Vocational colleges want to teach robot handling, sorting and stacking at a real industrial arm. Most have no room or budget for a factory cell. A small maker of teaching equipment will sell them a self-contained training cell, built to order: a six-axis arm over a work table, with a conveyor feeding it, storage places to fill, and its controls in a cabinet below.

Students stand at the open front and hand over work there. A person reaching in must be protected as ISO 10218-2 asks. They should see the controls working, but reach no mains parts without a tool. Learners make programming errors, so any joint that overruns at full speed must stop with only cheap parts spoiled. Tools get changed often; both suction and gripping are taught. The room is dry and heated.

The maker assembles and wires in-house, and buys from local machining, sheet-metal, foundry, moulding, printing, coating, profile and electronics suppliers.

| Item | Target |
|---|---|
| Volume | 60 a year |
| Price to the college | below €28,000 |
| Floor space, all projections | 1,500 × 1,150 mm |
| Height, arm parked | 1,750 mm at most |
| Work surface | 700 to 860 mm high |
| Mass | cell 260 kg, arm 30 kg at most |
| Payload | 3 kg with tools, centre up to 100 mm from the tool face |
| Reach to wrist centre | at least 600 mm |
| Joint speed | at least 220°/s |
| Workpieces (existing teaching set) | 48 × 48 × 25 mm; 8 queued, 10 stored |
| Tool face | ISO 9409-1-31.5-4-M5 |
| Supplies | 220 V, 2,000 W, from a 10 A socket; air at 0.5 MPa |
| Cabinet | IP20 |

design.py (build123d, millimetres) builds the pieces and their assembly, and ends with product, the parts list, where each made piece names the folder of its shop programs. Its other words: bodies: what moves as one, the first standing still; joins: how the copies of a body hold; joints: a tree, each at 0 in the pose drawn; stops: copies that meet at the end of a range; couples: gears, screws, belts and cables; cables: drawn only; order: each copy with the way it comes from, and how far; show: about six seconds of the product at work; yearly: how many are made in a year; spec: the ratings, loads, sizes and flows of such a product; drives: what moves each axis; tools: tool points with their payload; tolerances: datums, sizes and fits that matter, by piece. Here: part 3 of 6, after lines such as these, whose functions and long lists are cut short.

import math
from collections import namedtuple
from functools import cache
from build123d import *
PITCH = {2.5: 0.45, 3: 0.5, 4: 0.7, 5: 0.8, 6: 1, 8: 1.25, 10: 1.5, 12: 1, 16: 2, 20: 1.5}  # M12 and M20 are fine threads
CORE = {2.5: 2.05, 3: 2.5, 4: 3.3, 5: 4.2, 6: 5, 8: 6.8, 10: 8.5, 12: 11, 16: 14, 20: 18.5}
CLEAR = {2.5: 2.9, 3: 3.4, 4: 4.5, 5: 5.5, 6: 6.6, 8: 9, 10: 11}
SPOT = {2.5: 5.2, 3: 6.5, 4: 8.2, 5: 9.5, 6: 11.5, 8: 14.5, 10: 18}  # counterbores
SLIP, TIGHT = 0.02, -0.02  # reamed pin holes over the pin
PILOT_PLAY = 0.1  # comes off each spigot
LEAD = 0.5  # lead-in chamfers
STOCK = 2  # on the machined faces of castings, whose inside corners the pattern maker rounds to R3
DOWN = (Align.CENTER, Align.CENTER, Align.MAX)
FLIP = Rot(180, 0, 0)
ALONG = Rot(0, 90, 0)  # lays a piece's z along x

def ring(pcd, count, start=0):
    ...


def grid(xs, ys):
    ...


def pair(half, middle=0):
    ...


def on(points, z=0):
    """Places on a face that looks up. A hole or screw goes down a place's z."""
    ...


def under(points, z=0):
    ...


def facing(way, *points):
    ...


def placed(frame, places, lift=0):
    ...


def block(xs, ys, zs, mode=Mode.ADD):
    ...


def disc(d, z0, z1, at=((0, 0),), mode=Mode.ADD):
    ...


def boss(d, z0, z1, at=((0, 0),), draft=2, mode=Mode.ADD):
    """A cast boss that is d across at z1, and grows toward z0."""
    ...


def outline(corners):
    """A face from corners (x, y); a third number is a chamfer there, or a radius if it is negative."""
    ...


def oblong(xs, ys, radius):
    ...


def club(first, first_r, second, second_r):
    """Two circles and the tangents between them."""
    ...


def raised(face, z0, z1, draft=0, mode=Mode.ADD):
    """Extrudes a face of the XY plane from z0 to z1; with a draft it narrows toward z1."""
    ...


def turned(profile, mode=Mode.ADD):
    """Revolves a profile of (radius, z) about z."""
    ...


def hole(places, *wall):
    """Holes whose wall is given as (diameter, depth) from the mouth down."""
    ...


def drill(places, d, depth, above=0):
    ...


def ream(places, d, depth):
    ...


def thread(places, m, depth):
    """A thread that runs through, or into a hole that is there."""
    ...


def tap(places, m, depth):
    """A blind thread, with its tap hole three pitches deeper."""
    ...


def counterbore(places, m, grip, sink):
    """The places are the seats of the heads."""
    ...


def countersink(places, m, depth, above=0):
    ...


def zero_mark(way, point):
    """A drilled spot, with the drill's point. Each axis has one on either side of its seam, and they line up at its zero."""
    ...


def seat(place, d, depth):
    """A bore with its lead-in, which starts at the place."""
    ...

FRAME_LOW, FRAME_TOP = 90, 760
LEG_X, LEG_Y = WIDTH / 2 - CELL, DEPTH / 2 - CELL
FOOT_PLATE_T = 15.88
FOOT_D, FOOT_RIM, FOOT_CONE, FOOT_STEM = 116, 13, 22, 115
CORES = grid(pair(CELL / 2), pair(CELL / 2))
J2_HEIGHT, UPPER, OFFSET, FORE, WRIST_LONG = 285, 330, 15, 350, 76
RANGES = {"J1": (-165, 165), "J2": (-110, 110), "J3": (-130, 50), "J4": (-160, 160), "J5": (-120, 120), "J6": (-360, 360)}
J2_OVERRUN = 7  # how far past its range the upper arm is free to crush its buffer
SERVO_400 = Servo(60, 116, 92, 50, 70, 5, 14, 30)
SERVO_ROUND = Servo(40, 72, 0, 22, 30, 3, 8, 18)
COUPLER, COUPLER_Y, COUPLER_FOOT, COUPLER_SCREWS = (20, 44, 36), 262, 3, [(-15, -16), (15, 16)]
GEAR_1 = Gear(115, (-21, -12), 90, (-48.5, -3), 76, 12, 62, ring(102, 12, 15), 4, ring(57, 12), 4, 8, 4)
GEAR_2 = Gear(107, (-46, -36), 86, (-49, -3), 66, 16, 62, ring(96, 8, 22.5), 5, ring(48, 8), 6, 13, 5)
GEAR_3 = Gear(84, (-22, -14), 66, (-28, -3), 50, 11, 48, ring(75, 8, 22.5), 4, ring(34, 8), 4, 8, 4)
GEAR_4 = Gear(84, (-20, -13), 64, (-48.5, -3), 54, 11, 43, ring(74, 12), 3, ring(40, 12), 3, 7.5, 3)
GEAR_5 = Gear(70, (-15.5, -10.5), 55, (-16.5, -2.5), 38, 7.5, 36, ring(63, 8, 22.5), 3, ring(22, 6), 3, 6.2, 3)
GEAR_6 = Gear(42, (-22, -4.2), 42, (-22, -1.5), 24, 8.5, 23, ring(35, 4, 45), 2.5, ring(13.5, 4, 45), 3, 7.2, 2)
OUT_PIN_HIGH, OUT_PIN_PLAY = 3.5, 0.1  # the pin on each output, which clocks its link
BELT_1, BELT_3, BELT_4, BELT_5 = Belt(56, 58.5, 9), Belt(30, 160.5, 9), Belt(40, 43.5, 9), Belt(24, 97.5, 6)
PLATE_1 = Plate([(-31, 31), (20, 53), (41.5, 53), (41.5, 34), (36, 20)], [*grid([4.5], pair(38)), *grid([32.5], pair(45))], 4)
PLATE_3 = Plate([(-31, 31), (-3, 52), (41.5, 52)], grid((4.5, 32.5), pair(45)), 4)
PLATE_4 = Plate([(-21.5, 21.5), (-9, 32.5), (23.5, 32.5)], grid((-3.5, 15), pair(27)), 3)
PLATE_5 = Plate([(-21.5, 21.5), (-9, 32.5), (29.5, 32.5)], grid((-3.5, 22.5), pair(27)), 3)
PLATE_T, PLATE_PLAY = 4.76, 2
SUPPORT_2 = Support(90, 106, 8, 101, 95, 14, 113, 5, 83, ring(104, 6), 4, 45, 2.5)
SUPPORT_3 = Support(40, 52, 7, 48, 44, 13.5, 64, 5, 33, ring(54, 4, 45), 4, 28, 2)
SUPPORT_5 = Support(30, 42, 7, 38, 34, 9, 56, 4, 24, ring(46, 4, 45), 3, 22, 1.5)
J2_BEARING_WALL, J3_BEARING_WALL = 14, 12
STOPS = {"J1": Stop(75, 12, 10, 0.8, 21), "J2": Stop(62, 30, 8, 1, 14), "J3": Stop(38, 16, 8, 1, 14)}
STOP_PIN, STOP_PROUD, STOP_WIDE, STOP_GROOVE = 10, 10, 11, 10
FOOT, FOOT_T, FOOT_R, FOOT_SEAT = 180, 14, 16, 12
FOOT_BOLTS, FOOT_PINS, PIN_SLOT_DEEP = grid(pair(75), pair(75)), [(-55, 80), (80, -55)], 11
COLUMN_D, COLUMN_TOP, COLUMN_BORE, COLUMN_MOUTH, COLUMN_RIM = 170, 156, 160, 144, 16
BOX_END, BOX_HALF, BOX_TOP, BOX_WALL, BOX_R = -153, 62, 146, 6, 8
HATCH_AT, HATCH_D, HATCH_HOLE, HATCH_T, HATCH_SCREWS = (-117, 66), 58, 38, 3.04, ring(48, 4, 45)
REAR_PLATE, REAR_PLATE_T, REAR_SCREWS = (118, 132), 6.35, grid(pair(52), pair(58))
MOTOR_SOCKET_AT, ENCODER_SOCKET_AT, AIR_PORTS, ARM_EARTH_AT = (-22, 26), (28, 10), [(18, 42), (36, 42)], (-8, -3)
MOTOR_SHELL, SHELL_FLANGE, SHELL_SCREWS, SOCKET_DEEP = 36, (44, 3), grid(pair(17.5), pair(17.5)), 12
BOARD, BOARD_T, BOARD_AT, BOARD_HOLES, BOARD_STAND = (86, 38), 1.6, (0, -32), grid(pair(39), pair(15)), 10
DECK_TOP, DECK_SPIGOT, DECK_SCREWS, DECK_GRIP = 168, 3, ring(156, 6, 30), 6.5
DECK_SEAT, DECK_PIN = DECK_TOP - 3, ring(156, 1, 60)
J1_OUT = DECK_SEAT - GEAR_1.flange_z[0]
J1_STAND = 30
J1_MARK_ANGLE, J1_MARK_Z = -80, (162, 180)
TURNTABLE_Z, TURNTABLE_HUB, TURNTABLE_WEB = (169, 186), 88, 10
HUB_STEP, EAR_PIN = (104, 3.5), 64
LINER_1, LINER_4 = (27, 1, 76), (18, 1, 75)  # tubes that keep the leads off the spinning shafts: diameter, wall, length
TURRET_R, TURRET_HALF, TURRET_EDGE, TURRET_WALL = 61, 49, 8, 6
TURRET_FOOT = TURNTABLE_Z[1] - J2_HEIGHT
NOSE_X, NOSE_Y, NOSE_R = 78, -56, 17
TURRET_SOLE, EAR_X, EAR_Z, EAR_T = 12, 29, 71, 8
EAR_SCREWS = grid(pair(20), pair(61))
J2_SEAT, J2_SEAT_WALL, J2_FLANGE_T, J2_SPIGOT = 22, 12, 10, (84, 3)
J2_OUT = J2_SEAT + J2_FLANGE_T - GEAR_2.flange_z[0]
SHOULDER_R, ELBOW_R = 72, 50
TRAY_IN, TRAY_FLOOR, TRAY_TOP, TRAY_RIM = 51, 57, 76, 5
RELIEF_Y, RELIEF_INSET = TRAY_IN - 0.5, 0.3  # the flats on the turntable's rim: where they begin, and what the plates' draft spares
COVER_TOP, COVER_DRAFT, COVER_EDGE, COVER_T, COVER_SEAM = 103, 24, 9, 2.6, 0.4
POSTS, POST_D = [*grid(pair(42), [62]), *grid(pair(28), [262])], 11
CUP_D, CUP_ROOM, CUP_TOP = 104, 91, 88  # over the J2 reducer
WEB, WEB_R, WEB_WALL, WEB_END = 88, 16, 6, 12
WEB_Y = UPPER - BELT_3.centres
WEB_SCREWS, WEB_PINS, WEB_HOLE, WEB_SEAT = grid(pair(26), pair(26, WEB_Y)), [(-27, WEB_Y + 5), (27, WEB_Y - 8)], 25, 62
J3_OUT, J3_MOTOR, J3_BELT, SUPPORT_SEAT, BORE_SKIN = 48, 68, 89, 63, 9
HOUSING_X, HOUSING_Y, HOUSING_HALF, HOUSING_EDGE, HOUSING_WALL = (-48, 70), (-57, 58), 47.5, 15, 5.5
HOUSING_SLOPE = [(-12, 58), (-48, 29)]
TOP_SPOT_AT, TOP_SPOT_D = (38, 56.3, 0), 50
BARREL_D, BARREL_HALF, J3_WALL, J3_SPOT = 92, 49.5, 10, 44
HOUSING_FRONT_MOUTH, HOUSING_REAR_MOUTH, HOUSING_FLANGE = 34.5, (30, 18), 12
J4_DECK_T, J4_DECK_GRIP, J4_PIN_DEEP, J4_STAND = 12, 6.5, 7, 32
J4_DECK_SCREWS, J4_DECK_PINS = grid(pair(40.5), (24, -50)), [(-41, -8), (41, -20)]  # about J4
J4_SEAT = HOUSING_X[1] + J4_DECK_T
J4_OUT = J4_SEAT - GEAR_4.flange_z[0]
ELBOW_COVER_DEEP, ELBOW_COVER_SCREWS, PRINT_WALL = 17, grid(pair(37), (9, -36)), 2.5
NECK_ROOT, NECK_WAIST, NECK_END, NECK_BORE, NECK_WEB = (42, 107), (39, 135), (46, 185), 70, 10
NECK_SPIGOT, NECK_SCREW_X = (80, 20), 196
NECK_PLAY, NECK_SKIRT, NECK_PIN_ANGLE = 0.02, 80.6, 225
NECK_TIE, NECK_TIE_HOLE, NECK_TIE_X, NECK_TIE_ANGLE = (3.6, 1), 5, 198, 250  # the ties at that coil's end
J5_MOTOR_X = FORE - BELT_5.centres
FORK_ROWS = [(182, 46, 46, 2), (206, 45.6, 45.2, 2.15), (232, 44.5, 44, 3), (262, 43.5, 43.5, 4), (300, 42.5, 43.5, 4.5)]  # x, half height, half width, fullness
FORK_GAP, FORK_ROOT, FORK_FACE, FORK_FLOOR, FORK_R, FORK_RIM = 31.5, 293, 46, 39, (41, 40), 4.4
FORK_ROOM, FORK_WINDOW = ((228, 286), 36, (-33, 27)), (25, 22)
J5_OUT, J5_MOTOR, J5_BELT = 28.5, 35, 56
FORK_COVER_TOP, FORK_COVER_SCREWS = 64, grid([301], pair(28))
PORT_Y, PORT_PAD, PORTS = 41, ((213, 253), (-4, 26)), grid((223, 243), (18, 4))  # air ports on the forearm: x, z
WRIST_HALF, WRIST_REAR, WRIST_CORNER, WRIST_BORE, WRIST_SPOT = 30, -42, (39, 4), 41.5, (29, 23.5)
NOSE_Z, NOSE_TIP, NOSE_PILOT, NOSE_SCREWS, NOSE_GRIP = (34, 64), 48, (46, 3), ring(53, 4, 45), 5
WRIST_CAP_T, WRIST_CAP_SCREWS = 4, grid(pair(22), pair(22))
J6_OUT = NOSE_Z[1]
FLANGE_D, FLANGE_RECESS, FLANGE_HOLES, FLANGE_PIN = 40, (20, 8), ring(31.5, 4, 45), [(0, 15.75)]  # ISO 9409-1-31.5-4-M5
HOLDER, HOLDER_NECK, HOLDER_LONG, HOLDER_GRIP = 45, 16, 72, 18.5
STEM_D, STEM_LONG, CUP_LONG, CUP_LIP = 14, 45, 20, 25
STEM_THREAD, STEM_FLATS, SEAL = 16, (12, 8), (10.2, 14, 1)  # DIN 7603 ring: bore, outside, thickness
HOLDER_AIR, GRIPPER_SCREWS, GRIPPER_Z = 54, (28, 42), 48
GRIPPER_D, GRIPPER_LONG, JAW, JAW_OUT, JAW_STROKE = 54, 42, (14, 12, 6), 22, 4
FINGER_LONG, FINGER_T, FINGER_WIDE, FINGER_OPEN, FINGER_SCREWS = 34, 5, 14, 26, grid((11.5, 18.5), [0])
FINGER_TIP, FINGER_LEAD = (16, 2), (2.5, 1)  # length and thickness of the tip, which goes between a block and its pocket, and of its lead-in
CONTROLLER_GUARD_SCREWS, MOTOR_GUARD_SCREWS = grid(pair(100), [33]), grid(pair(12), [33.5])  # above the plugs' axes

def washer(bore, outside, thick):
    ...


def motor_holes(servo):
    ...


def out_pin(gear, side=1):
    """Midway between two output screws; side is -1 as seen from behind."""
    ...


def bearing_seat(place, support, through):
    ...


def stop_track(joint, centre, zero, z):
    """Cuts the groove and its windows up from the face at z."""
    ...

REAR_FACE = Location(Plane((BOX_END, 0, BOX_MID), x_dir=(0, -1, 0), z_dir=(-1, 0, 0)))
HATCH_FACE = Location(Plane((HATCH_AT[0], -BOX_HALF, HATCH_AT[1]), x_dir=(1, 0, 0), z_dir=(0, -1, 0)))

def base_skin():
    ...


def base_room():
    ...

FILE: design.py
def pin_slot(pins, d):
    """The second of two pins only clocks the piece, so its slot points at the first."""
    first, second = (Vector(*pin) for pin in pins)
    way = (first - second).normalized()
    return club(second - way, (d + SLIP) / 2, second + way, (d + SLIP) / 2)


def make_base():
    with BuildPart() as base:
        add(base_skin())
        add(base_room(), mode=Mode.SUBTRACT)
        split(bisect_by=Plane.XY, keep=Keep.TOP)
        split(bisect_by=Plane.XY.offset(COLUMN_TOP), keep=Keep.BOTTOM)
        split(bisect_by=Plane.YZ.offset(BOX_END), keep=Keep.TOP)
        seat(Pos(0, 0, COLUMN_TOP), COLUMN_MOUTH, COLUMN_RIM)
        tap(on(DECK_SCREWS, COLUMN_TOP), 5, 11)
        ream(on(DECK_PIN, COLUMN_TOP), 4 + TIGHT, 8)
        drill(on(FOOT_BOLTS, FOOT_SEAT), SPOT[10], 0, above=STOCK + 1)
        drill(under(FOOT_BOLTS), CLEAR[10], FOOT_T)
        ream(under(FOOT_PINS[:1]), 6 + SLIP, FOOT_T)
        raised(pin_slot(FOOT_PINS, 6), 0, PIN_SLOT_DEEP, mode=Mode.SUBTRACT)
        tap(placed(REAR_FACE, on(REAR_SCREWS)), 4, 9)
        drill([HATCH_FACE], HATCH_D + 1, 0, above=4)
        drill([HATCH_FACE], HATCH_HOLE, BOX_WALL)
        thread(placed(HATCH_FACE, on(HATCH_SCREWS)), 3, BOX_WALL)
    return base.part


def make_connector_plate():
    with BuildPart() as plate:
        raised(oblong(pair(REAR_PLATE[0] / 2), pair(REAR_PLATE[1] / 2), 6), 0, REAR_PLATE_T)
        drill(on(REAR_SCREWS, REAR_PLATE_T), CLEAR[4], REAR_PLATE_T)
        disc(MOTOR_SHELL + 0.5, 0, REAR_PLATE_T, [MOTOR_SOCKET_AT], Mode.SUBTRACT)
        thread(placed(Pos(*MOTOR_SOCKET_AT), on(SHELL_SCREWS, REAR_PLATE_T)), 3, REAR_PLATE_T)
        thread(on([ENCODER_SOCKET_AT, *AIR_PORTS], REAR_PLATE_T), 12, REAR_PLATE_T)
        thread(placed(Pos(*BOARD_AT), on(BOARD_HOLES, REAR_PLATE_T)), 3, REAR_PLATE_T)
        thread(on([ARM_EARTH_AT], REAR_PLATE_T), 5, REAR_PLATE_T)
        thread(placed(Pos(*MOTOR_SOCKET_AT), on(MOTOR_GUARD_SCREWS, REAR_PLATE_T)), 4, REAR_PLATE_T)
    return plate.part


def make_battery_hatch():
    with BuildPart() as lid:
        disc(HATCH_D, 0, HATCH_T)
        countersink(on(HATCH_SCREWS, HATCH_T), 3, HATCH_T)
    return lid.part


def make_encoder_board():
    with BuildPart() as board:
        raised(oblong(pair(BOARD[0] / 2), pair(BOARD[1] / 2), 2), 0, BOARD_T)
        drill(on(BOARD_HOLES, BOARD_T), 3.2, BOARD_T)
    return board.part


DECK_LOW = COLUMN_TOP - DECK_SPIGOT
J1_DECK = [(GEAR_1.body / 2, DECK_LOW), ((COLUMN_MOUTH - PILOT_PLAY) / 2, DECK_LOW, LEAD), ((COLUMN_MOUTH - PILOT_PLAY) / 2, COLUMN_TOP), (COLUMN_D / 2, COLUMN_TOP, LEAD), (COLUMN_D / 2, DECK_TOP, LEAD),
           (GEAR_1.flange / 2 + 1, DECK_TOP, LEAD), (GEAR_1.flange / 2 + 1, DECK_SEAT), (GEAR_1.body / 2, DECK_SEAT, LEAD)]
J1_MOTOR_AT = Pos(-BELT_1.centres, 0, DECK_LOW - J1_STAND - PLATE_T)


def j1_mark(z):
    (x, y), = ring(COLUMN_D, 1, J1_MARK_ANGLE)
    zero_mark((x, y, 0), (x, y, z))


def make_j1_deck():
    with BuildPart() as deck:
        turned(J1_DECK)
        counterbore(on(DECK_SCREWS, COLUMN_TOP + DECK_GRIP), 5, DECK_GRIP, DECK_TOP - COLUMN_TOP - DECK_GRIP)
        thread(on(GEAR_1.holes, DECK_SEAT), GEAR_1.m, DECK_SEAT - DECK_LOW)
        ream(on([(STOPS["J1"].radius, 0)], DECK_TOP), STOP_PIN + TIGHT, DECK_TOP - DECK_LOW)
        ream(on(DECK_PIN, DECK_TOP), 4 + SLIP, DECK_TOP - COLUMN_TOP)
        tap(placed(Pos(-BELT_1.centres, 0), under(PLATE_1.slots[:2], DECK_LOW)), PLATE_1.m, 9.5)
        thread(placed(Pos(-BELT_1.centres, 0), under(PLATE_1.slots[2:], DECK_LOW)), PLATE_1.m, DECK_SEAT - DECK_LOW)
        j1_mark(J1_MARK_Z[0])
    return deck.part


TURNTABLE_TOP, HUB_STEP_TOP, OVER_J1_SCREWS = J1_OUT + TURNTABLE_WEB, TURNTABLE_Z[1] + HUB_STEP[1], J1_OUT + GEAR_1.flange_z[1] + GEAR_1.m + 1.2
TURNTABLE = [(LINER_1[0] / 2 + 0.03, J1_OUT), (GEAR_1.out / 2, J1_OUT), (GEAR_1.out / 2, J1_OUT - 2, 0.3), (GEAR_1.body / 2 + 1, J1_OUT - 2), (GEAR_1.body / 2 + 1, OVER_J1_SCREWS), (GEAR_1.flange / 2 + 1, OVER_J1_SCREWS),
             (GEAR_1.flange / 2 + 1, TURNTABLE_Z[0]), (COLUMN_D / 2, TURNTABLE_Z[0], LEAD), (COLUMN_D / 2, TURNTABLE_Z[1], -3), (HUB_STEP[0] / 2, TURNTABLE_Z[1]), (HUB_STEP[0] / 2, HUB_STEP_TOP, LEAD),
             ((TURNTABLE_HUB - PILOT_PLAY) / 2, HUB_STEP_TOP), ((TURNTABLE_HUB - PILOT_PLAY) / 2, TURNTABLE_TOP, 1), (LINER_1[0] / 2 + 0.03, TURNTABLE_TOP, LEAD)]


def arm_reliefs(inset=0):
    """The upper arm from the side, at the end of each buffer's stroke."""
    return [Plane.XZ * Pos(0, J2_HEIGHT) * Rot(0, 0, angle) * arm_outline(RELIEF_INSET + inset) for angle in pair(RANGES["J2"][1] + J2_OVERRUN)]


def make_turntable():
    with BuildPart() as table:
        turned(TURNTABLE)
        drill(on(GEAR_1.out_holes, TURNTABLE_TOP), CLEAR[GEAR_1.out_m], TURNTABLE_WEB)
        thread(on(EAR_SCREWS, TURNTABLE_Z[1]), 6, TURNTABLE_Z[1] - TURNTABLE_Z[0])
        drill(on(out_pin(GEAR_1), TURNTABLE_TOP), GEAR_1.pin + OUT_PIN_PLAY, TURNTABLE_WEB)
        ream(on([(0, -EAR_PIN)], TURNTABLE_Z[1]), 5 + TIGHT, 9)
        stop_track("J1", (0, 0), 0, TURNTABLE_Z[0])
        for relief, side in grid(arm_reliefs(), (-1, 1)):  # four flats on the rim, under the arm's side plates
            extrude(Pos(0, side * RELIEF_Y) * relief, COLUMN_D / 2 - RELIEF_Y, (0, side, 0), mode=Mode.SUBTRACT)
        j1_mark(J1_MARK_Z[1])
    return table.part


# ================================================================ turret
def turret_outline(inset, foot):
    r, nose = TURRET_R - inset, NOSE_R - inset
    return outline([(-r, foot), (NOSE_X - inset, foot), (NOSE_X - inset, NOSE_Y - inset, -nose), (r, NOSE_Y - inset), (r, r, -r), (-r, r, -r)])


TURRET_SOLE_FACE = Location(Plane((0, TURRET_FOOT, 0), x_dir=(1, 0, 0), z_dir=(0, -1, 0)))
HUB_RELIEF = (HUB_STEP[0] + 1, HUB_STEP[1] + 0.5)
J2_STOP_AT = [(0, -STOPS["J2"].radius)]


@cache
def turret_skin():
    low = TURRET_FOOT - STOCK - 1.5
    with BuildPart() as skin:
        raised(turret_outline(0, low), 0, TURRET_HALF, 1.2)
        fillet([edge for edge in skin.faces().sort_by(Axis.Z)[-1].edges() if edge.center().Y > TURRET_FOOT], TURRET_EDGE)
        raised(oblong(pair(EAR_X + 1.5), (low + 0.3, TURRET_FOOT + EAR_T + STOCK + 1), 3), 0, EAR_Z, 1.2)
        mirror(about=Plane.XY)
    return skin.part

@cache
def turret_room():
    inner, sole = TURRET_HALF - TURRET_WALL, TURRET_FOOT + TURRET_SOLE
    with BuildPart() as room:
        raised(turret_outline(TURRET_WALL + 0.5, sole), J2_BEARING_WALL - TURRET_HALF, J2_SEAT - J2_SEAT_WALL)
        for xs in ((-TURRET_R + TURRET_WALL + 1, -9), (9, NOSE_X - TURRET_WALL - 1)):
            raised(oblong(xs, (sole, -TURRET_R - 4), 5), -inner, inner)
        boss(18, -inner, STOPS["J2"].embed - TURRET_HALF, J2_STOP_AT, mode=Mode.SUBTRACT)
        disc(GEAR_2.flange + 1 - 2 * STOCK, J2_SEAT + STOCK, TURRET_HALF)
        disc(J2_SPIGOT[0] - 2 * STOCK, 0, TURRET_HALF)
        disc(SUPPORT_2.shoulder - 2 * STOCK, 0, -TURRET_HALF)
        with Locations(TURRET_SOLE_FACE * Pos(0, 0, STOCK + 2)):
            Cylinder(TURNTABLE_HUB / 2 - STOCK, TURRET_SOLE + STOCK + 7, align=DOWN)
    return room.part


def make_turret():
    ear = TURRET_FOOT + EAR_T
    with BuildPart() as turret:
        add(turret_skin())
        add(turret_room(), mode=Mode.SUBTRACT)
        split(bisect_by=Plane.XZ.offset(-TURRET_FOOT), keep=Keep.BOTTOM)
        seat(TURRET_SOLE_FACE * Pos(0, 0, -HUB_RELIEF[1]), TURNTABLE_HUB, TURRET_SOLE - HUB_RELIEF[1])
        hole([TURRET_SOLE_FACE], (HUB_RELIEF[0], 0), HUB_RELIEF)
        ream([TURRET_SOLE_FACE * Pos(0, EAR_PIN)], 5 + SLIP, EAR_T)
        for side in (-1, 1):
            block(pair(EAR_X + 5), (ear, ear + 10), (side * (TURRET_HALF + 1), side * EAR_Z), Mode.SUBTRACT)
        drill(placed(TURRET_SOLE_FACE, on(EAR_SCREWS)), CLEAR[6], EAR_T)
        disc(GEAR_2.flange + 1, J2_SEAT, TURRET_HALF, mode=Mode.SUBTRACT)
        seat(Pos(0, 0, J2_SEAT), J2_SPIGOT[0], J2_SEAT_WALL)
        thread(on(GEAR_2.holes, J2_SEAT), GEAR_2.m, J2_SEAT_WALL)
        bearing_seat(Pos(0, 0, -TURRET_HALF) * FLIP, SUPPORT_2, J2_BEARING_WALL)
        ream(under(J2_STOP_AT, -TURRET_HALF), STOP_PIN + TIGHT, STOPS["J2"].embed)
        zero_mark((-1, 0, 0), (0.8 - TURRET_R, 0, TURRET_EDGE + 3 - TURRET_HALF))
    return turret.part


J2_MOTOR_Z = J2_SEAT - J2_SPIGOT[1]
J2_RECESS = J2_OUT + GEAR_2.body_z[0]
J2_FLANGE = [(SERVO_400.pilot / 2, J2_MOTOR_Z, LEAD), ((J2_SPIGOT[0] - PILOT_PLAY) / 2, J2_MOTOR_Z, LEAD), ((J2_SPIGOT[0] - PILOT_PLAY) / 2, J2_SEAT), (GEAR_2.flange / 2, J2_SEAT, LEAD),
             (GEAR_2.flange / 2, J2_SEAT + J2_FLANGE_T, LEAD), (GEAR_2.body / 2, J2_SEAT + J2_FLANGE_T, LEAD), (GEAR_2.body / 2, J2_RECESS - 0.5), (SERVO_400.pilot / 2, J2_RECESS - 0.5)]
J2_MOTOR_GRIP = 4.2


def make_j2_motor_flange():
    with BuildPart() as flange:
        turned(J2_FLANGE)
        counterbore(on(motor_holes(SERVO_400), J2_MOTOR_Z + J2_MOTOR_GRIP), SERVO_400.m, J2_MOTOR_GRIP, J2_RECESS - J2_MOTOR_Z - J2_MOTOR_GRIP)
        drill(on(GEAR_2.holes, J2_SEAT + J2_FLANGE_T), CLEAR[GEAR_2.m], J2_FLANGE_T)
    return flange.part


# ================================================================ upper arm
AT_J3 = [(0, UPPER)]
J3_SEAT = J3_OUT - GEAR_3.flange_z[1]
J3_MOTOR_AT = Pos(0, WEB_Y, J3_MOTOR) * Rot(0, 0, 90)
POST_TOP = COVER_TOP - COVER_T


def arm_outline(inset=0):
    return club((0, 0), SHOULDER_R - inset, (0, UPPER), ELBOW_R - inset)


def web_outline(inset=0):
    return oblong(pair(WEB / 2 - inset), pair(WEB / 2 - inset, WEB_Y), WEB_R - inset)


def arm_tray(inner):
    """The open side plate of the upper arm, with the posts for its cover."""
    with BuildPart() as tray:
        raised(arm_outline(), TRAY_TOP + STOCK, inner, 1.5)
        fillet(tray.faces().sort_by(Axis.Z)[0].edges(), 3)
        with BuildPart(mode=Mode.SUBTRACT) as hollow:
            raised(arm_outline(TRAY_RIM), TRAY_TOP + STOCK, TRAY_FLOOR, 2)
            fillet(hollow.faces().sort_by(Axis.Z)[0].edges(), 3)
        boss(POST_D, TRAY_FLOOR - 1, POST_TOP + STOCK, POSTS)
    return tray.part


def face_tray():
    """Machines the rim and the posts."""
    with BuildSketch(Plane.XY.offset(TRAY_TOP)) as rim:
        add(arm_outline(-1))
        add(arm_outline(TRAY_RIM + 1), mode=Mode.SUBTRACT)
    extrude(rim.sketch, STOCK, mode=Mode.SUBTRACT)
    split(bisect_by=Plane.XY.offset(POST_TOP), keep=Keep.BOTTOM)
    tap(on(POSTS, POST_TOP), 4, 9.5)


def thick_floor(ys, top):
    """A pad from rim to rim."""
    with BuildSketch(Plane.XY.offset(TRAY_FLOOR - 1)) as pad:
        add(arm_outline(TRAY_RIM / 2))
        add(oblong(pair(SHOULDER_R + 5), ys, 1), mode=Mode.INTERSECT)
    extrude(pad.sketch, top - TRAY_FLOOR + 1, taper=2)


def cup_room():
    with BuildPart() as room:
        boss(CUP_ROOM, TRAY_IN, J2_OUT - 2 - STOCK)
    return room.part


@cache
def upper_arm_casting():
    with BuildPart() as arm:
        add(arm_tray(TRAY_IN))
        boss(CUP_D, TRAY_FLOOR - 1, CUP_TOP + STOCK)
        thick_floor((UPPER - ELBOW_R + 3, UPPER + ELBOW_R), J3_SEAT + STOCK)
        thick_floor((WEB_Y - 3, WEB_Y + WEB / 2 + 1), J3_MOTOR + STOCK)
        raised(web_outline(), TRAY_IN + 1, -TRAY_IN - STOCK, 1.2)
        raised(web_outline(WEB_WALL - 0.4), J3_MOTOR + STOCK + 1, WEB_END - TRAY_IN, 1.5, Mode.SUBTRACT)
        add(cup_room(), mode=Mode.SUBTRACT)
    return arm.part


def motor_pad():
    return oblong(pair(52.5), (WEB_Y - 12, WEB_Y + 48), 5)


def make_upper_arm():
    with BuildPart() as arm:
        add(upper_arm_casting())
        face_tray()
        disc(CUP_D + 4, CUP_TOP, CUP_TOP + STOCK, mode=Mode.SUBTRACT)
        disc(CUP_ROOM - 1, TRAY_IN, J2_OUT - 2, mode=Mode.SUBTRACT)
        seat(Pos(0, 0, J2_OUT - 2) * FLIP, GEAR_2.out, 2)
        drill(on(GEAR_2.out_holes, CUP_TOP), CLEAR[GEAR_2.out_m], CUP_TOP - J2_OUT)
        drill(on(out_pin(GEAR_2), CUP_TOP), GEAR_2.pin + OUT_PIN_PLAY, CUP_TOP - J2_OUT)
        disc(CLEAR[6], J2_OUT, CUP_TOP, mode=Mode.SUBTRACT)  # holds the casting down on the mill
        disc(GEAR_3.flange + 2, J3_SEAT, TRAY_TOP, AT_J3, Mode.SUBTRACT)
        seat(Pos(0, UPPER, J3_SEAT), GEAR_3.body, J3_SEAT - TRAY_IN)
        thread(placed(Pos(0, UPPER), on(GEAR_3.holes, J3_SEAT)), GEAR_3.m, J3_SEAT - TRAY_IN)
        raised(motor_pad(), J3_MOTOR, TRAY_TOP, mode=Mode.SUBTRACT)
        tap(placed(J3_MOTOR_AT, on(PLATE_3.slots)), PLATE_3.m, 9)
        split(bisect_by=Plane.XY.offset(-TRAY_IN), keep=Keep.TOP)
        thread(under(WEB_SCREWS, -TRAY_IN), 6, WEB_END)
        ream(under(WEB_PINS, -TRAY_IN), 6 + TIGHT, WEB_END)
        drill(under([(0, WEB_Y)], -TRAY_IN), WEB_HOLE, WEB_END)
    return arm.part


@cache
def support_plate_casting():
    with BuildPart() as plate:
        add(arm_tray(TRAY_IN - STOCK))
        boss(SUPPORT_2.flange + 6, TRAY_FLOOR - 1, SUPPORT_SEAT + STOCK)
        boss(SUPPORT_3.flange + 6, TRAY_FLOOR - 1, SUPPORT_SEAT + STOCK, AT_J3)
        for ys in ((-SHOULDER_R, 54), (UPPER - 40, UPPER + ELBOW_R)):  # behind the stop grooves and their windows
            thick_floor(ys, SUPPORT_SEAT + STOCK)
        raised(web_outline(6), TRAY_FLOOR - 1, WEB_SEAT + STOCK, 3)
        for support, y in ((SUPPORT_2, 0), (SUPPORT_3, UPPER)):  # a skin stays in each bore, to hold the casting down by
            boss(support.pilot - 2 * STOCK - 1, TRAY_IN - STOCK, SUPPORT_SEAT + STOCK - BORE_SKIN, [(0, y)], 3, Mode.SUBTRACT)
    return plate.part


J3_STOP_ANGLE = 40  # on the elbow housing, from its x
# The support plate is drawn from its open side, so that its x points backward.
SUPPORT_TRACKS = {"J2": ((0, 0), -90), "J3": ((0, UPPER), 180 - J3_STOP_ANGLE + sum(RANGES["J3"]))}


def make_support_plate():
    with BuildPart() as plate:
        add(support_plate_casting())
        face_tray()
        split(bisect_by=Plane.XY.offset(TRAY_IN), keep=Keep.TOP)
        for support, y in ((SUPPORT_2, 0), (SUPPORT_3, UPPER)):
            disc(support.flange + 2, SUPPORT_SEAT, TRAY_TOP, [(0, y)], Mode.SUBTRACT)
            seat(Pos(0, y, SUPPORT_SEAT), support.pilot, SUPPORT_SEAT - TRAY_IN)
            thread(placed(Pos(0, y), on(support.holes, SUPPORT_SEAT)), support.m, SUPPORT_SEAT - TRAY_IN)
        for joint, track in SUPPORT_TRACKS.items():
            stop_track(joint, *track, TRAY_IN)
        counterbore(on(WEB_SCREWS, WEB_SEAT), 6, WEB_SEAT - TRAY_IN, STOCK)
        ream(on([(-x, y) for x, y in WEB_PINS], WEB_SEAT + STOCK), 6 + SLIP, WEB_SEAT + STOCK - TRAY_IN)
        disc(WEB_HOLE, TRAY_IN, WEB_SEAT + STOCK, [(0, WEB_Y)], Mode.SUBTRACT)
        thread(placed(Pos(0, COUPLER_Y), on(COUPLER_SCREWS, TRAY_FLOOR)), 3, TRAY_FLOOR - TRAY_IN)
        zero_mark((1, 0, 0), (SHOULDER_R - 0.6, 0, SUPPORT_SEAT))
        zero_mark((0, 1, 0), (0, UPPER + ELBOW_R - 0.6, TRAY_IN + 4))
    return plate.part


def dome(face, z0, z1, draft, edge):
    with BuildPart() as body:
        raised(face, z0, z1, draft)
        fillet(body.faces().sort_by(Axis.Z)[-1].edges(), edge)
    return body.part


def arm_cover_room():
    return dome(arm_outline(COVER_T / math.cos(math.radians(COVER_DRAFT))), TRAY_TOP, POST_TOP, COVER_DRAFT, COVER_EDGE - COVER_T)


def make_arm_cover():
    with BuildPart() as cover:
        add(dome(arm_outline(), TRAY_TOP, COVER_TOP, COVER_DRAFT, COVER_EDGE))
        add(arm_cover_room(), mode=Mode.SUBTRACT)
        split(bisect_by=Plane.XY.offset(TRAY_TOP + COVER_SEAM), keep=Keep.TOP)  # so that it seats on the posts
        drill(on(POSTS, COVER_TOP), 5.2, COVER_T)  # wide, for the plastic grows more than the casting
    return cover.part


# ================================================================ elbow
J3_STOP_AT = ring(2 * STOPS["J3"].radius, 1, J3_STOP_ANGLE)
HOUSING_FRONT = Pos(HOUSING_X[1], OFFSET, 0) * ALONG
HOUSING_REAR = Pos(HOUSING_X[0], 0, 0) * Rot(0, -90, 0)


def housing_outline(inset, xs):
    (x0, y0), (x1, y1) = HOUSING_SLOPE
    slope = (y0 - y1) / (x0 - x1)
    rise = y0 - inset * math.hypot(1, slope)
    top, low = HOUSING_Y[1] - inset, HOUSING_Y[0] + inset
    return outline([(xs[0], low), (xs[1], low), (xs[1], top), (x0 + (top - rise) / slope, top, inset - 40), (xs[0], rise + slope * (xs[0] - x0))])


@cache
def elbow_skin():
    xs = HOUSING_X[0] - STOCK - 1, HOUSING_X[1] + STOCK + 1
    with BuildPart() as skin:
        raised(housing_outline(-0.4, xs), 0, HOUSING_HALF, 1.2)
        fillet([edge for edge in skin.faces().sort_by(Axis.Z)[-1].edges() if HOUSING_X[0] < edge.center().X < HOUSING_X[1]], HOUSING_EDGE)
        boss(BARREL_D, 0, BARREL_HALF + STOCK, draft=1.2)
        mirror(about=Plane.XY)
    return skin.part


def housing_mouths():
    """The openings in front and behind, drawn on the planes x = 0 as (y, z)."""
    low = HOUSING_Y[0] + HOUSING_WALL + 0.5
    return oblong((low, HOUSING_Y[1] - HOUSING_WALL - 0.5), pair(HOUSING_FRONT_MOUTH), 6), oblong((low, HOUSING_REAR_MOUTH[1]), pair(HOUSING_REAR_MOUTH[0]), 6)


@cache
def elbow_room():
    inner = HOUSING_HALF - HOUSING_WALL
    xs = HOUSING_X[0] + HOUSING_FLANGE - 2, HOUSING_X[1] - HOUSING_FLANGE
    with BuildPart() as room:
        raised(housing_outline(HOUSING_WALL, xs), -inner, inner)
        fillet([edge for edge in room.edges() if abs(edge.center().Z) > inner - 0.1 and xs[0] + 1 < edge.center().X < xs[1] - 1], HOUSING_EDGE - HOUSING_WALL)
        boss(54, inner + 1, J3_OUT - J3_WALL - STOCK, draft=20, mode=Mode.SUBTRACT)
        boss(60, -inner - 1, J3_BEARING_WALL - BARREL_HALF, draft=20, mode=Mode.SUBTRACT)
        boss(17, -inner - 1, STOPS["J3"].embed - BARREL_HALF, J3_STOP_AT, 20, Mode.SUBTRACT)
        for mouth, x in zip(housing_mouths(), (HOUSING_X[1] - 4, HOUSING_X[0] + 4)):
            extrude(Plane.YZ.offset(x) * mouth, 10, both=True)
        disc(SUPPORT_3.shoulder - 2 * STOCK, 0, -BARREL_HALF - STOCK)
    return room.part


def make_elbow_housing():
    with BuildPart() as housing:
        add(elbow_skin())
        add(elbow_room(), mode=Mode.SUBTRACT)
        with Locations((sum(HOUSING_X) / 2, 0, 0)):
            Box(HOUSING_X[1] - HOUSING_X[0], 200, 2 * BARREL_HALF, mode=Mode.INTERSECT)
        seat(Pos(0, 0, BARREL_HALF), GEAR_3.out, BARREL_HALF - J3_OUT)
        disc(J3_SPOT, 0, J3_OUT - J3_WALL, mode=Mode.SUBTRACT)
        drill(on(GEAR_3.out_holes, J3_OUT), CLEAR[GEAR_3.out_m], J3_WALL)
        drill(on(out_pin(GEAR_3, -1), J3_OUT), GEAR_3.pin + OUT_PIN_PLAY, J3_WALL)
        bearing_seat(Pos(0, 0, -BARREL_HALF) * FLIP, SUPPORT_3, J3_BEARING_WALL)
        ream(under(J3_STOP_AT, -BARREL_HALF), STOP_PIN + TIGHT, STOPS["J3"].embed)
        hole(facing((0, 1, 0), TOP_SPOT_AT), (TOP_SPOT_D, -STOCK - 1), (TOP_SPOT_D, 0))
        zero_mark((0, 1, 0), (0, HOUSING_Y[1] - 0.2, HOUSING_EDGE + 2 - HOUSING_HALF))
        tap(placed(HOUSING_FRONT, on(J4_DECK_SCREWS)), 5, 11)
        ream(placed(HOUSING_FRONT, on(J4_DECK_PINS)), 4 + TIGHT, 8)
        tap(placed(HOUSING_REAR, on(ELBOW_COVER_SCREWS)), 3, 7)
    return housing.part


def j4_deck_outline():
    return oblong(pair(HOUSING_HALF), (HOUSING_Y[0] - OFFSET, HOUSING_Y[1] - OFFSET), HOUSING_EDGE)


def make_j4_deck():
    """About J4, from the housing's face."""
    with BuildPart() as deck:
        raised(j4_deck_outline(), 0, J4_DECK_T)
        chamfer(deck.faces().sort_by(Axis.Z)[-1].edges(), 0.8)
        seat(Pos(0, 0, J4_DECK_T), GEAR_4.body, J4_DECK_T)
        counterbore(on(J4_DECK_SCREWS, J4_DECK_GRIP), 5, J4_DECK_GRIP, J4_DECK_T)
        thread(on(GEAR_4.holes, J4_DECK_T), GEAR_4.m, J4_DECK_T)
        ream(under(J4_DECK_PINS[:1]), 4 + SLIP, J4_PIN_DEEP)
        raised(pin_slot(J4_DECK_PINS, 4), 0, J4_PIN_DEEP, mode=Mode.SUBTRACT)
        zero_mark((0, 1, 0), (0, HOUSING_Y[1] - OFFSET, J4_DECK_T / 2))
        tap(placed(Pos(0, -BELT_4.centres) * Rot(0, 0, 90), under(PLATE_4.slots)), PLATE_4.m, 7.5)
    return deck.part


def make_elbow_cover():
    ys = HOUSING_Y[0], HOUSING_SLOPE[1][1]

    def shell(inset, top):
        return [oblong(pair(HOUSING_HALF - inset), (ys[0] + inset, ys[1] - inset), HOUSING_EDGE - inset), oblong(pair(39 - inset), (ys[0] + 3 + inset, ys[1] - 12 - inset), 12 - inset).moved(Pos(0, 0, top))]

    with BuildPart() as cover:
        loft(shell(0, ELBOW_COVER_DEEP))
        fillet(cover.faces().sort_by(Axis.Z)[-1].edges(), 3)
        with BuildPart(mode=Mode.SUBTRACT):
            loft(shell(PRINT_WALL + 0.3, ELBOW_COVER_DEEP - PRINT_WALL))
            for x, y in ELBOW_COVER_SCREWS:
                block(pair(8, x + math.copysign(2, x)), pair(6, y), (0, ELBOW_COVER_DEEP), Mode.SUBTRACT)
        counterbore(on(ELBOW_COVER_SCREWS, 4), 3, 4, ELBOW_COVER_DEEP)
    return cover.part


# ================================================================ forearm
NECK_START, NECK_TIP, NECK_FLOOR = J4_OUT + GEAR_4.flange_z[1] + 1, NECK_END[1] + NECK_SPIGOT[1], J4_OUT + NECK_WEB
NECK = [(LINER_4[0] / 2 + 0.03, J4_OUT), (GEAR_4.out / 2, J4_OUT), (GEAR_4.out / 2, J4_OUT - 2, 0.3), (GEAR_4.body / 2 + 1, J4_OUT - 2), (GEAR_4.body / 2 + 1, J4_SEAT + 11), (NECK_SKIRT / 2, J4_SEAT + 11),
        (NECK_SKIRT / 2, NECK_START), (NECK_ROOT[0], NECK_START, LEAD), (*NECK_ROOT, -100), (*NECK_WAIST, -170), (*NECK_END, LEAD), ((NECK_SPIGOT[0] - NECK_PLAY) / 2, NECK_END[1]),
        ((NECK_SPIGOT[0] - NECK_PLAY) / 2, NECK_TIP, 1), (NECK_BORE / 2, NECK_TIP, LEAD), (NECK_BORE / 2, NECK_FLOOR), (LINER_4[0] / 2 + 0.03, NECK_FLOOR)]


def neck_screws(radius, count=4, start=0):
    """Square to the forearm, drawn along z."""
    return [Location(Plane((x, y, NECK_SCREW_X), z_dir=(x, y, 0))) for x, y in ring(2 * radius, count, start)]


def neck_pin(radius):
    return neck_screws(radius, 1, NECK_PIN_ANGLE)


def neck_ties(radius):
    return [Rot(0, 0, NECK_TIE_ANGLE + angle) * Pos(radius, 0, NECK_TIE_X) * ALONG for angle in (0, 180)]


def make_neck():
    with BuildPart() as neck:
        turned(NECK)
        drill(under(GEAR_4.out_holes, J4_OUT), CLEAR[GEAR_4.out_m], NECK_WEB)
        thread(neck_screws(NECK_SPIGOT[0] / 2), 5, (NECK_SPIGOT[0] - NECK_BORE) / 2 + 1)
        drill(under(out_pin(GEAR_4), J4_OUT), GEAR_4.pin + OUT_PIN_PLAY, NECK_WEB)
        ream(neck_pin(NECK_SPIGOT[0] / 2), 5 + TIGHT, (NECK_SPIGOT[0] - NECK_BORE) / 2 + 1)
        drill(neck_ties(NECK_SPIGOT[0] / 2), NECK_TIE_HOLE, (NECK_SPIGOT[0] - NECK_BORE) / 2 + 1)
        zero_mark((0, 1, 0), (0, NECK_ROOT[0], NECK_START + 6))
    return neck.part


def fork_section(x, high, wide, fullness):
    """Half a superellipse each side of the parting, leaning in for draft."""
    def point(angle, side):
        c, s = math.cos(angle), math.sin(angle)
        r = (abs(c / high) ** fullness + abs(s / wide) ** fullness) ** (-1 / fullness)
        return Vector(x, r * c * (1 - 0.012 * (fullness - 2) * r * s / high), side * r * s)

    lean = 0.012 * (fullness - 2)
    return Face(Wire([Edge.make_spline([point(math.pi * k / 16, side) for k in range(17)], [Vector(0, -lean, side), Vector(0, -lean, -side)]) for side in (1, -1)]))


def cheek_outline(inset=0):
    return club((J5_MOTOR_X, 0), FORK_R[0] - inset, (FORE, 0), FORK_R[1] - inset)


FORK_MOUTH = Pos(NECK_END[1], 0, 0) * Rot(0, -90, 0)
PORT_FACE = Location(Plane((0, PORT_Y, 0), x_dir=(1, 0, 0), z_dir=(0, 1, 0)))
PORT_PLACES = placed(PORT_FACE, on([(x, -z) for x, z in PORTS]))
NECK_SCREW_R = 45.3


def port_pad():
    return oblong(PORT_PAD[0], (-PORT_PAD[1][1], -PORT_PAD[1][0]), 7)


@cache
def fork_skin():
    mouth = FORK_ROWS[0][0]
    with BuildPart() as skin:
        loft([fork_section(*row) for row in FORK_ROWS])
        split(bisect_by=Plane.YZ.offset(FORK_ROOT), keep=Keep.BOTTOM)
        for side in (-1, 1):
            raised(cheek_outline(-0.9), 0, side * (FORK_FACE + STOCK), 1.1)
            extrude(Plane.XZ * outline([(mouth, 0), (mouth + 1.1, side * 50), (mouth - 1, side * 50)]), 50, both=True, mode=Mode.SUBTRACT)  # draft
            raised(cheek_outline(FORK_RIM + 1.6), side * (FORK_FACE + STOCK), side * (FORK_FLOOR + STOCK), 3, Mode.SUBTRACT)
    return skin.part


def fork_window(side):
    """On +z the J5 motor goes in; on -z the J6 lead comes out."""
    return oblong((J5_MOTOR_X - FORK_WINDOW[0] - 6 * (side < 0), J5_MOTOR_X + FORK_WINDOW[0]), pair(FORK_WINDOW[1]), 3 if side > 0 else 14)


@cache
def fork_room():
    (x0, x1), high, zs = FORK_ROOM
    bore, start = NECK_SPIGOT[0] / 2 - STOCK, NECK_TIP + 2
    with BuildPart() as room:
        loft([Plane.YZ.offset(start) * oblong(pair(bore), pair(bore), bore - 1), Plane.YZ.offset(x0) * oblong(pair(high), zs, 14)])
        extrude(Plane.YZ.offset(x0) * oblong(pair(high), zs, 14), x1 - x0)
        extrude(Plane.YZ.offset(start) * oblong(pair(bore), pair(bore), bore - 1), FORK_ROWS[0][0] - start)
        for side in (-1, 1):
            raised(fork_window(side), 0, side * (FORK_FLOOR + STOCK))
    return room.part


def j5_motor_pad():
    corners = [(-24.5, 22.5), (-10.5, 33), (32.5, 33)]
    return outline([(J5_MOTOR_X + x, -y, -4) for x, y in corners] + [(J5_MOTOR_X + x, y, -4) for x, y in corners[::-1]])


def fork_gap(stock=0):
    """Between the cheeks, seen along y."""
    return Plane.XZ * oblong((FORK_ROOT + stock, FORE + 70), pair(FORK_GAP - stock), 7)


def make_wrist_housing():
    with BuildPart() as fork:
        add(fork_skin())
        add(fork_room(), mode=Mode.SUBTRACT)
        extrude(fork_gap(), 50, both=True, mode=Mode.SUBTRACT)
        block((NECK_END[1], FORE + 50), pair(50), pair(FORK_FACE), Mode.INTERSECT)
        seat(FORK_MOUTH, NECK_SPIGOT[0], NECK_SPIGOT[1] + 1)
        countersink(placed(ALONG, neck_screws(NECK_SCREW_R)), 5, 7, above=1)
        ream(placed(ALONG, neck_pin(NECK_END[0] + 1)), 5 + SLIP, 8)
        for side, places in ((1, on), (-1, under)):
            raised(cheek_outline(FORK_RIM), side * FORK_FLOOR, side * FORK_FACE, mode=Mode.SUBTRACT)
            thread(places(FORK_COVER_SCREWS, side * FORK_FLOOR), 3, FORK_FLOOR - FORK_GAP)
        raised(j5_motor_pad(), J5_MOTOR, FORK_FLOOR, mode=Mode.SUBTRACT)
        tap(placed(Pos(J5_MOTOR_X, 0), on(PLATE_5.slots, J5_MOTOR)), PLATE_5.m, 6.5)
        seat(Pos(FORE, 0, FORK_FLOOR), GEAR_5.body, FORK_FLOOR - FORK_GAP)
        thread(placed(Pos(FORE, 0), on(GEAR_5.holes, FORK_FLOOR)), GEAR_5.m, FORK_FLOOR - FORK_GAP)
        seat(Pos(FORE, 0, -FORK_FLOOR) * FLIP, SUPPORT_5.pilot, FORK_FLOOR - FORK_GAP)
        thread(placed(Pos(FORE, 0), under(SUPPORT_5.holes, -FORK_FLOOR)), SUPPORT_5.m, FORK_FLOOR - FORK_GAP)
        extrude(PORT_FACE * port_pad(), 6, mode=Mode.SUBTRACT)
        thread(PORT_PLACES, 5, 12)
        zero_mark((0, 1, 0), (FORE, FORK_R[1] + 0.3, -(FORK_GAP + FORK_FLOOR) / 2))
    return fork.part


FORK_COVER_GRIP = 10


def make_fork_cover():
    with BuildPart() as cover:
        add(dome(cheek_outline(), FORK_FACE, FORK_COVER_TOP, 10, 6))
        add(dome(cheek_outline(PRINT_WALL), FORK_FACE, FORK_COVER_TOP - PRINT_WALL, 10, 6 - PRINT_WALL), mode=Mode.SUBTRACT)
        disc(10.5, FORK_FLOOR, FORK_COVER_TOP - 1.5, FORK_COVER_SCREWS)
        counterbore(on(FORK_COVER_SCREWS, FORK_FLOOR + FORK_COVER_GRIP), 3, FORK_COVER_GRIP, FORK_COVER_TOP - FORK_FLOOR)
    return cover.part


# ================================================================ wrist and tools
WRIST_DRIVE_SIDE, WRIST_SUPPORT_SIDE = Rot(0, -90, 0), ALONG  # both look out along their z
WRIST_BLANK = [(WRIST_BORE / 2, WRIST_REAR), (WRIST_CORNER[0], WRIST_REAR), (*WRIST_CORNER, -60), (WRIST_HALF, NOSE_Z[0]), (NOSE_PILOT[0] / 2, NOSE_Z[0], LEAD),
               (NOSE_PILOT[0] / 2, NOSE_Z[0] - NOSE_PILOT[1] - 0.5), (WRIST_BORE / 2, NOSE_Z[0] - NOSE_PILOT[1] - 0.5)]


def make_wrist_body():
    with BuildPart() as body:
        turned(WRIST_BLANK)
        Box(2 * WRIST_HALF, 2 * WRIST_HALF, 100, mode=Mode.INTERSECT)
        seat(WRIST_DRIVE_SIDE * Pos(0, 0, WRIST_HALF), GEAR_5.out, WRIST_HALF - J5_OUT)
        drill(placed(WRIST_DRIVE_SIDE, on(GEAR_5.out_holes, J5_OUT)), CLEAR[GEAR_5.out_m], J5_OUT - WRIST_SPOT[1])
        drill(placed(WRIST_DRIVE_SIDE, on(out_pin(GEAR_5, -1), J5_OUT)), GEAR_5.pin + OUT_PIN_PLAY, J5_OUT - WRIST_SPOT[1])
        zero_mark((0, 1, 0), (WRIST_HALF - 4, WRIST_HALF, 0))
        drill([WRIST_SUPPORT_SIDE], *WRIST_SPOT)
        bearing_seat(WRIST_SUPPORT_SIDE * Pos(0, 0, WRIST_HALF), SUPPORT_5, WRIST_HALF)
        tap(on(NOSE_SCREWS, NOSE_Z[0]), 3, 8.5)
        tap(under(WRIST_CAP_SCREWS, WRIST_REAR), 3, 7.5)
    return body.part


def make_wrist_cap():
    with BuildPart() as cap:
        disc(2 * WRIST_CORNER[0], 0, WRIST_CAP_T)
        Box(2 * WRIST_HALF, 2 * WRIST_HALF, 20, mode=Mode.INTERSECT)
        chamfer(cap.faces().sort_by(Axis.Z)[-1].edges(), 2)
        countersink(on(WRIST_CAP_SCREWS, WRIST_CAP_T), 3, WRIST_CAP_T)
    return cap.part


J6_MOTOR_Z, J6_SEAT, J6_MOTOR_GRIP = NOSE_Z[0], J6_OUT + GEAR_6.body_z[0], 4.5
NOSE = [(SERVO_ROUND.pilot / 2, J6_MOTOR_Z, LEAD), (WRIST_BORE / 2, J6_MOTOR_Z), (WRIST_BORE / 2, NOSE_Z[0] - NOSE_PILOT[1]), ((NOSE_PILOT[0] - PILOT_PLAY) / 2, NOSE_Z[0] - NOSE_PILOT[1], LEAD),
        ((NOSE_PILOT[0] - PILOT_PLAY) / 2, NOSE_Z[0]), (WRIST_HALF, NOSE_Z[0], 0.3), (NOSE_TIP / 2, NOSE_Z[1], 1), (GEAR_6.body / 2, NOSE_Z[1], LEAD), (GEAR_6.body / 2, J6_SEAT), (SERVO_ROUND.pilot / 2, J6_SEAT)]


def make_wrist_nose():
    with BuildPart() as nose:
        turned(NOSE)
        counterbore(on(NOSE_SCREWS, NOSE_Z[0] + NOSE_GRIP), 3, NOSE_GRIP, NOSE_Z[1] - NOSE_Z[0] - NOSE_GRIP)
        counterbore(on(motor_holes(SERVO_ROUND), J6_MOTOR_Z + J6_MOTOR_GRIP), SERVO_ROUND.m, J6_MOTOR_GRIP, J6_SEAT - J6_MOTOR_Z - J6_MOTOR_GRIP)
        thread(under(GEAR_6.holes, J6_MOTOR_Z), GEAR_6.m, J6_SEAT - J6_MOTOR_Z)
        zero_mark((0, 1, 0), (0, NOSE_TIP / 2 + 1, NOSE_Z[1] - 5))
    return nose.part


FLANGE_FLOOR, FLANGE_SKIRT = WRIST_LONG - FLANGE_RECESS[1], 1.2
TOOL_FLANGE = [(0, J6_OUT), (GEAR_6.out / 2, J6_OUT), (GEAR_6.out / 2, J6_OUT - FLANGE_SKIRT, 0.3), (FLANGE_D / 2, J6_OUT - FLANGE_SKIRT, 0.3), (FLANGE_D / 2, WRIST_LONG, LEAD),
               ((FLANGE_RECESS[0] + SLIP) / 2, WRIST_LONG, LEAD), ((FLANGE_RECESS[0] + SLIP) / 2, FLANGE_FLOOR), (0, FLANGE_FLOOR)]


def make_tool_flange():
    with BuildPart() as flange:
        turned(TOOL_FLANGE)
        drill(on(GEAR_6.out_holes, FLANGE_FLOOR), CLEAR[GEAR_6.out_m], FLANGE_FLOOR - J6_OUT)
        tap(on(FLANGE_HOLES, WRIST_LONG), 5, 8)
        ream(on(FLANGE_PIN, WRIST_LONG), 5 + SLIP, 7)
        drill(on(out_pin(GEAR_6), FLANGE_FLOOR), GEAR_6.pin + OUT_PIN_PLAY, FLANGE_FLOOR - J6_OUT)
        zero_mark((0, 1, 0), (0, FLANGE_D / 2, J6_OUT + 1.5))
    return flange.part


HOLDER_PILOT, GRIPPER_GRIP = 3, 32
HOLDER_PORT = facing((0, 1, 0), (0, HOLDER / 2, HOLDER_AIR))
GRIPPER_SEATS = facing((0, 1, 0), *((0, GRIPPER_GRIP - HOLDER / 2, z) for z in GRIPPER_SCREWS))
HOLDER_END = [(0, -HOLDER_PILOT), ((FLANGE_RECESS[0] - SLIP) / 2, -HOLDER_PILOT, LEAD), ((FLANGE_RECESS[0] - SLIP) / 2, 0), (FLANGE_D / 2, 0), (FLANGE_D / 2, HOLDER_NECK)]


def holder_outline():
    return oblong(pair(HOLDER / 2), pair(HOLDER / 2), 4)

def make_tool_holder():
    """The stem goes into its end, the gripper onto -y, the vacuum in on +y."""
    with BuildPart() as holder:
        turned([*HOLDER_END, (0, HOLDER_NECK)])
        raised(holder_outline(), HOLDER_NECK, HOLDER_LONG)
        counterbore(on(FLANGE_HOLES, HOLDER_GRIP), 5, HOLDER_GRIP, HOLDER_LONG - HOLDER_GRIP)
        ream(under(FLANGE_PIN), 5 + TIGHT, 7)
        drill(on([(0, 0)], HOLDER_LONG), CORE[10], HOLDER_LONG - HOLDER_AIR + 4)
        thread(on([(0, 0)], HOLDER_LONG), 10, STEM_THREAD + 1)
        drill(HOLDER_PORT, CORE[5], HOLDER / 2)
        thread(HOLDER_PORT, 5, 7)
        counterbore(GRIPPER_SEATS, 4, GRIPPER_GRIP, HOLDER - GRIPPER_GRIP)
    return holder.part


STEM_COLLAR, STEM_RELIEF = 0.8, 3  # the collar centres the sealing ring
STEM = [(CORE[5] / 2, -STEM_THREAD), (5, -STEM_THREAD, 1), (5, -STEM_COLLAR - STEM_RELIEF), (3.9, -STEM_COLLAR - STEM_RELIEF), (3.9, -STEM_COLLAR), (5, -STEM_COLLAR), (5, 0),
        (STEM_D / 2, 0, 0.3), (STEM_D / 2, STEM_LONG, LEAD), (CORE[5] / 2, STEM_LONG)]


def make_suction_stem():
    with BuildPart() as stem:
        turned(STEM)
        for side in (-1, 1):
            block((side * STEM_FLATS[0] / 2, side * STEM_D), pair(STEM_D), (STEM_LONG - STEM_FLATS[1], STEM_LONG), Mode.SUBTRACT)
        thread(on([(0, 0)], STEM_LONG), 5, 8)
    return stem.part


def make_sealing_ring():
    with BuildPart() as seal:
        add(washer(*SEAL))
        chamfer(seal.edges().filter_by(GeomType.CIRCLE), 0.1)
    return seal.part


def make_suction_cup():
    with BuildPart() as cup:
        turned([(1.25, -5), (2.5, -5), (2.5, 0), (7, 0), (7, 11, -3), (CUP_LIP / 2, CUP_LONG - 1), (CUP_LIP / 2, CUP_LONG), (CUP_LIP / 2 - 1.5, CUP_LONG), (4, CUP_LONG - 4), (1.25, CUP_LONG - 4)])
    return cup.part


GRIPPER_HOLES = [(z - GRIPPER_Z, 0) for z in GRIPPER_SCREWS]
GRIPPER_PORT = Location(Plane((0, GRIPPER_D / 2 - 2, 12), z_dir=(0, 1, 0)))


def make_gripper_body():
    """Its jaws run along x, in two closed T-slots."""
    long, wide, _ = JAW
    with BuildPart() as body:
        turned([(0, 0), (GRIPPER_D / 2, 0, 1), (GRIPPER_D / 2, GRIPPER_LONG, 1.5), (0, GRIPPER_LONG)])
        block(pair(20), (GRIPPER_D / 2 - 2, GRIPPER_D), (0, GRIPPER_LONG), Mode.SUBTRACT)
        disc(4.2, 0, GRIPPER_LONG, ring(GRIPPER_D - 3, 4, 45), Mode.SUBTRACT)  # sensor grooves
        for side in (-1, 1):
            xs = side * (JAW_OUT - long - JAW_STROKE), side * JAW_OUT
            block(xs, pair(wide / 2 + 0.05), (GRIPPER_LONG - 5, GRIPPER_LONG), Mode.SUBTRACT)
            block(xs, pair(wide / 2 + 3.05), (GRIPPER_LONG - 10.05, GRIPPER_LONG - 4.95), Mode.SUBTRACT)
        thread(under(GRIPPER_HOLES), 4, 10)
        thread([GRIPPER_PORT], 5, 6)
    return body.part


def make_gripper_jaw():
    long, wide, high = JAW
    with BuildPart() as jaw:
        block((JAW_OUT - long, JAW_OUT), pair(wide / 2), (-5, high))
        block((JAW_OUT - long, JAW_OUT), pair(wide / 2 + 3), (-10, -5))
        thread(on(FINGER_SCREWS, high), 3, 7)
    return jaw.part


def finger_outline():
    outer, neck, tip = FINGER_OPEN + FINGER_T, FINGER_LONG - FINGER_TIP[0], FINGER_OPEN + FINGER_TIP[1]
    return outline([(JAW_OUT - JAW[0], 0), (outer, 0, 2), (outer, neck - 8), (tip, neck, -10), (tip, FINGER_LONG), (FINGER_OPEN + FINGER_LEAD[1], FINGER_LONG), (FINGER_OPEN, FINGER_LONG - FINGER_LEAD[0]),
                    (FINGER_OPEN, FINGER_T, -3.3), (JAW_OUT - JAW[0], FINGER_T)])


def make_finger():
    with BuildPart() as finger:
        extrude(Plane.XZ * finger_outline(), FINGER_WIDE / 2, both=True)
        drill(on(FINGER_SCREWS, FINGER_T), CLEAR[3], FINGER_T)
    return finger.part


# ================================================================ where every copy goes
PIECES, PLACES, BODIES, FULL_NAMES = {}, {}, {"frame": []}, {}
PROFILE, PLATE, SHEET, CASTING = "aluminium 6063-T6", "aluminium 6061-T6", "aluminium 5052-H32", "aluminium A356"
CHAMPAGNE, ORANGE, LILAC, PALE_CYAN, TEAL = "#e3eab0 paint", "#e29a1c paint", "#d9c6ee paint", "#c4ecf4 paint", "#1d9fb4 paint"
TINTED, CLEAR_BLUE, BARE, ZINC = "#6464cc translucent plastic", "#2c2cf4 clear", "aluminium", "zinc steel"
BUFFER_STOCK = {"J1": (PROFILE, BARE), "J2": ("mild steel S235", ZINC), "J3": ("aluminium 3003-H14", BARE)}  # the tube's strength sets the force at which it folds


def add_copies(name, entry, body, places):
    """body: one name, or one for each copy."""
    PIECES[name], PLACES[name] = entry, list(places)
    for k in range(len(PLACES[name])):
        BODIES.setdefault(body if isinstance(body, str) else body[k], []).append(f"{name}-{k + 1}")


def made(name, material, finish, body, places, folder=None, **more):
    add_copies(name, {"folder": folder or name.lower().replace(" ", "_"), "material": material, "finish": finish, **more}, body, places)


def bought(name, what, body, places, material=None, finish=None, grams=None, **more):
    known = {"material": material, "finish": finish, "grams": grams}
    add_copies(name, {"bought": what, **{key: value for key, value in known.items() if value}, **more}, body, places)


def locked(name, *details, by="thread lock", **more):
    """A screw that turns or shakes with a drive. Through plastics, which thread lock would crack, it has a nylon patch."""
    FULL_NAMES[name] = f"{name}, {by}"
    bought(FULL_NAMES[name], *details, **more)


def each(frames, places, lift=0):
    return [spot for frame in frames for spot in placed(frame, places, lift)]


def threads(m, places, depth, male=False, pitch=None):
    return [{"male": male, "d": m, "pitch": pitch or PITCH[m], "from": tuple(place.position), "to": tuple((place * Pos(0, 0, -depth)).position)} for place in places]


def lying(point, way):
    """A level place that looks along way, with its y up."""
    return Location(Plane(point, x_dir=(-way[1], way[0], 0), z_dir=way))


def turn(angle):
    return Rot(0, 0, angle)


HERE, OVER, ACROSS = Location(), Rot(0, 180, 0), Rot(-90, 0, 0)
EAST, NORTH, WEST, SOUTH, ABOVE, BELOW = (1, 0, 0), (0, 1, 0), (-1, 0, 0), (0, -1, 0), (0, 0, 1), (0, 0, -1)

# ---------------------------------------------------------------- cabinet
LEGS = [Pos(sx * LEG_X, sy * LEG_Y, FRAME_LOW) * turn(90 * k) for k, (sx, sy) in enumerate([(-1, -1), (1, -1), (1, 1), (-1, 1)])]
made("Short leg", PROFILE, CHAMPAGNE, "frame", LEGS[:1])
made("Leg", PROFILE, CHAMPAGNE, "frame", LEGS[1:])
made("Foot plate", PLATE, LILAC, "frame", each(LEGS, [FLIP]))
bought("Foot plate screw", "ISO10642 M8x25", "frame", each(PLACES["Foot plate"], on(CORES, FOOT_PLATE_T)))
bought("Foot", "levelling foot M16, disc 116, 1500 kg", "frame", each(LEGS, [Pos(0, 0, -FRAME_LOW)]), "mild steel S235", LILAC, 520, threads=threads(16, [Pos(0, 0, FOOT_STEM)], FOOT_STEM - FOOT_CONE - 10, True))
bought("Foot nut", "ISO4035 M16", "frame", each(PLACES["Foot plate"], [Pos(0, 0, FOOT_PLATE_T)]))
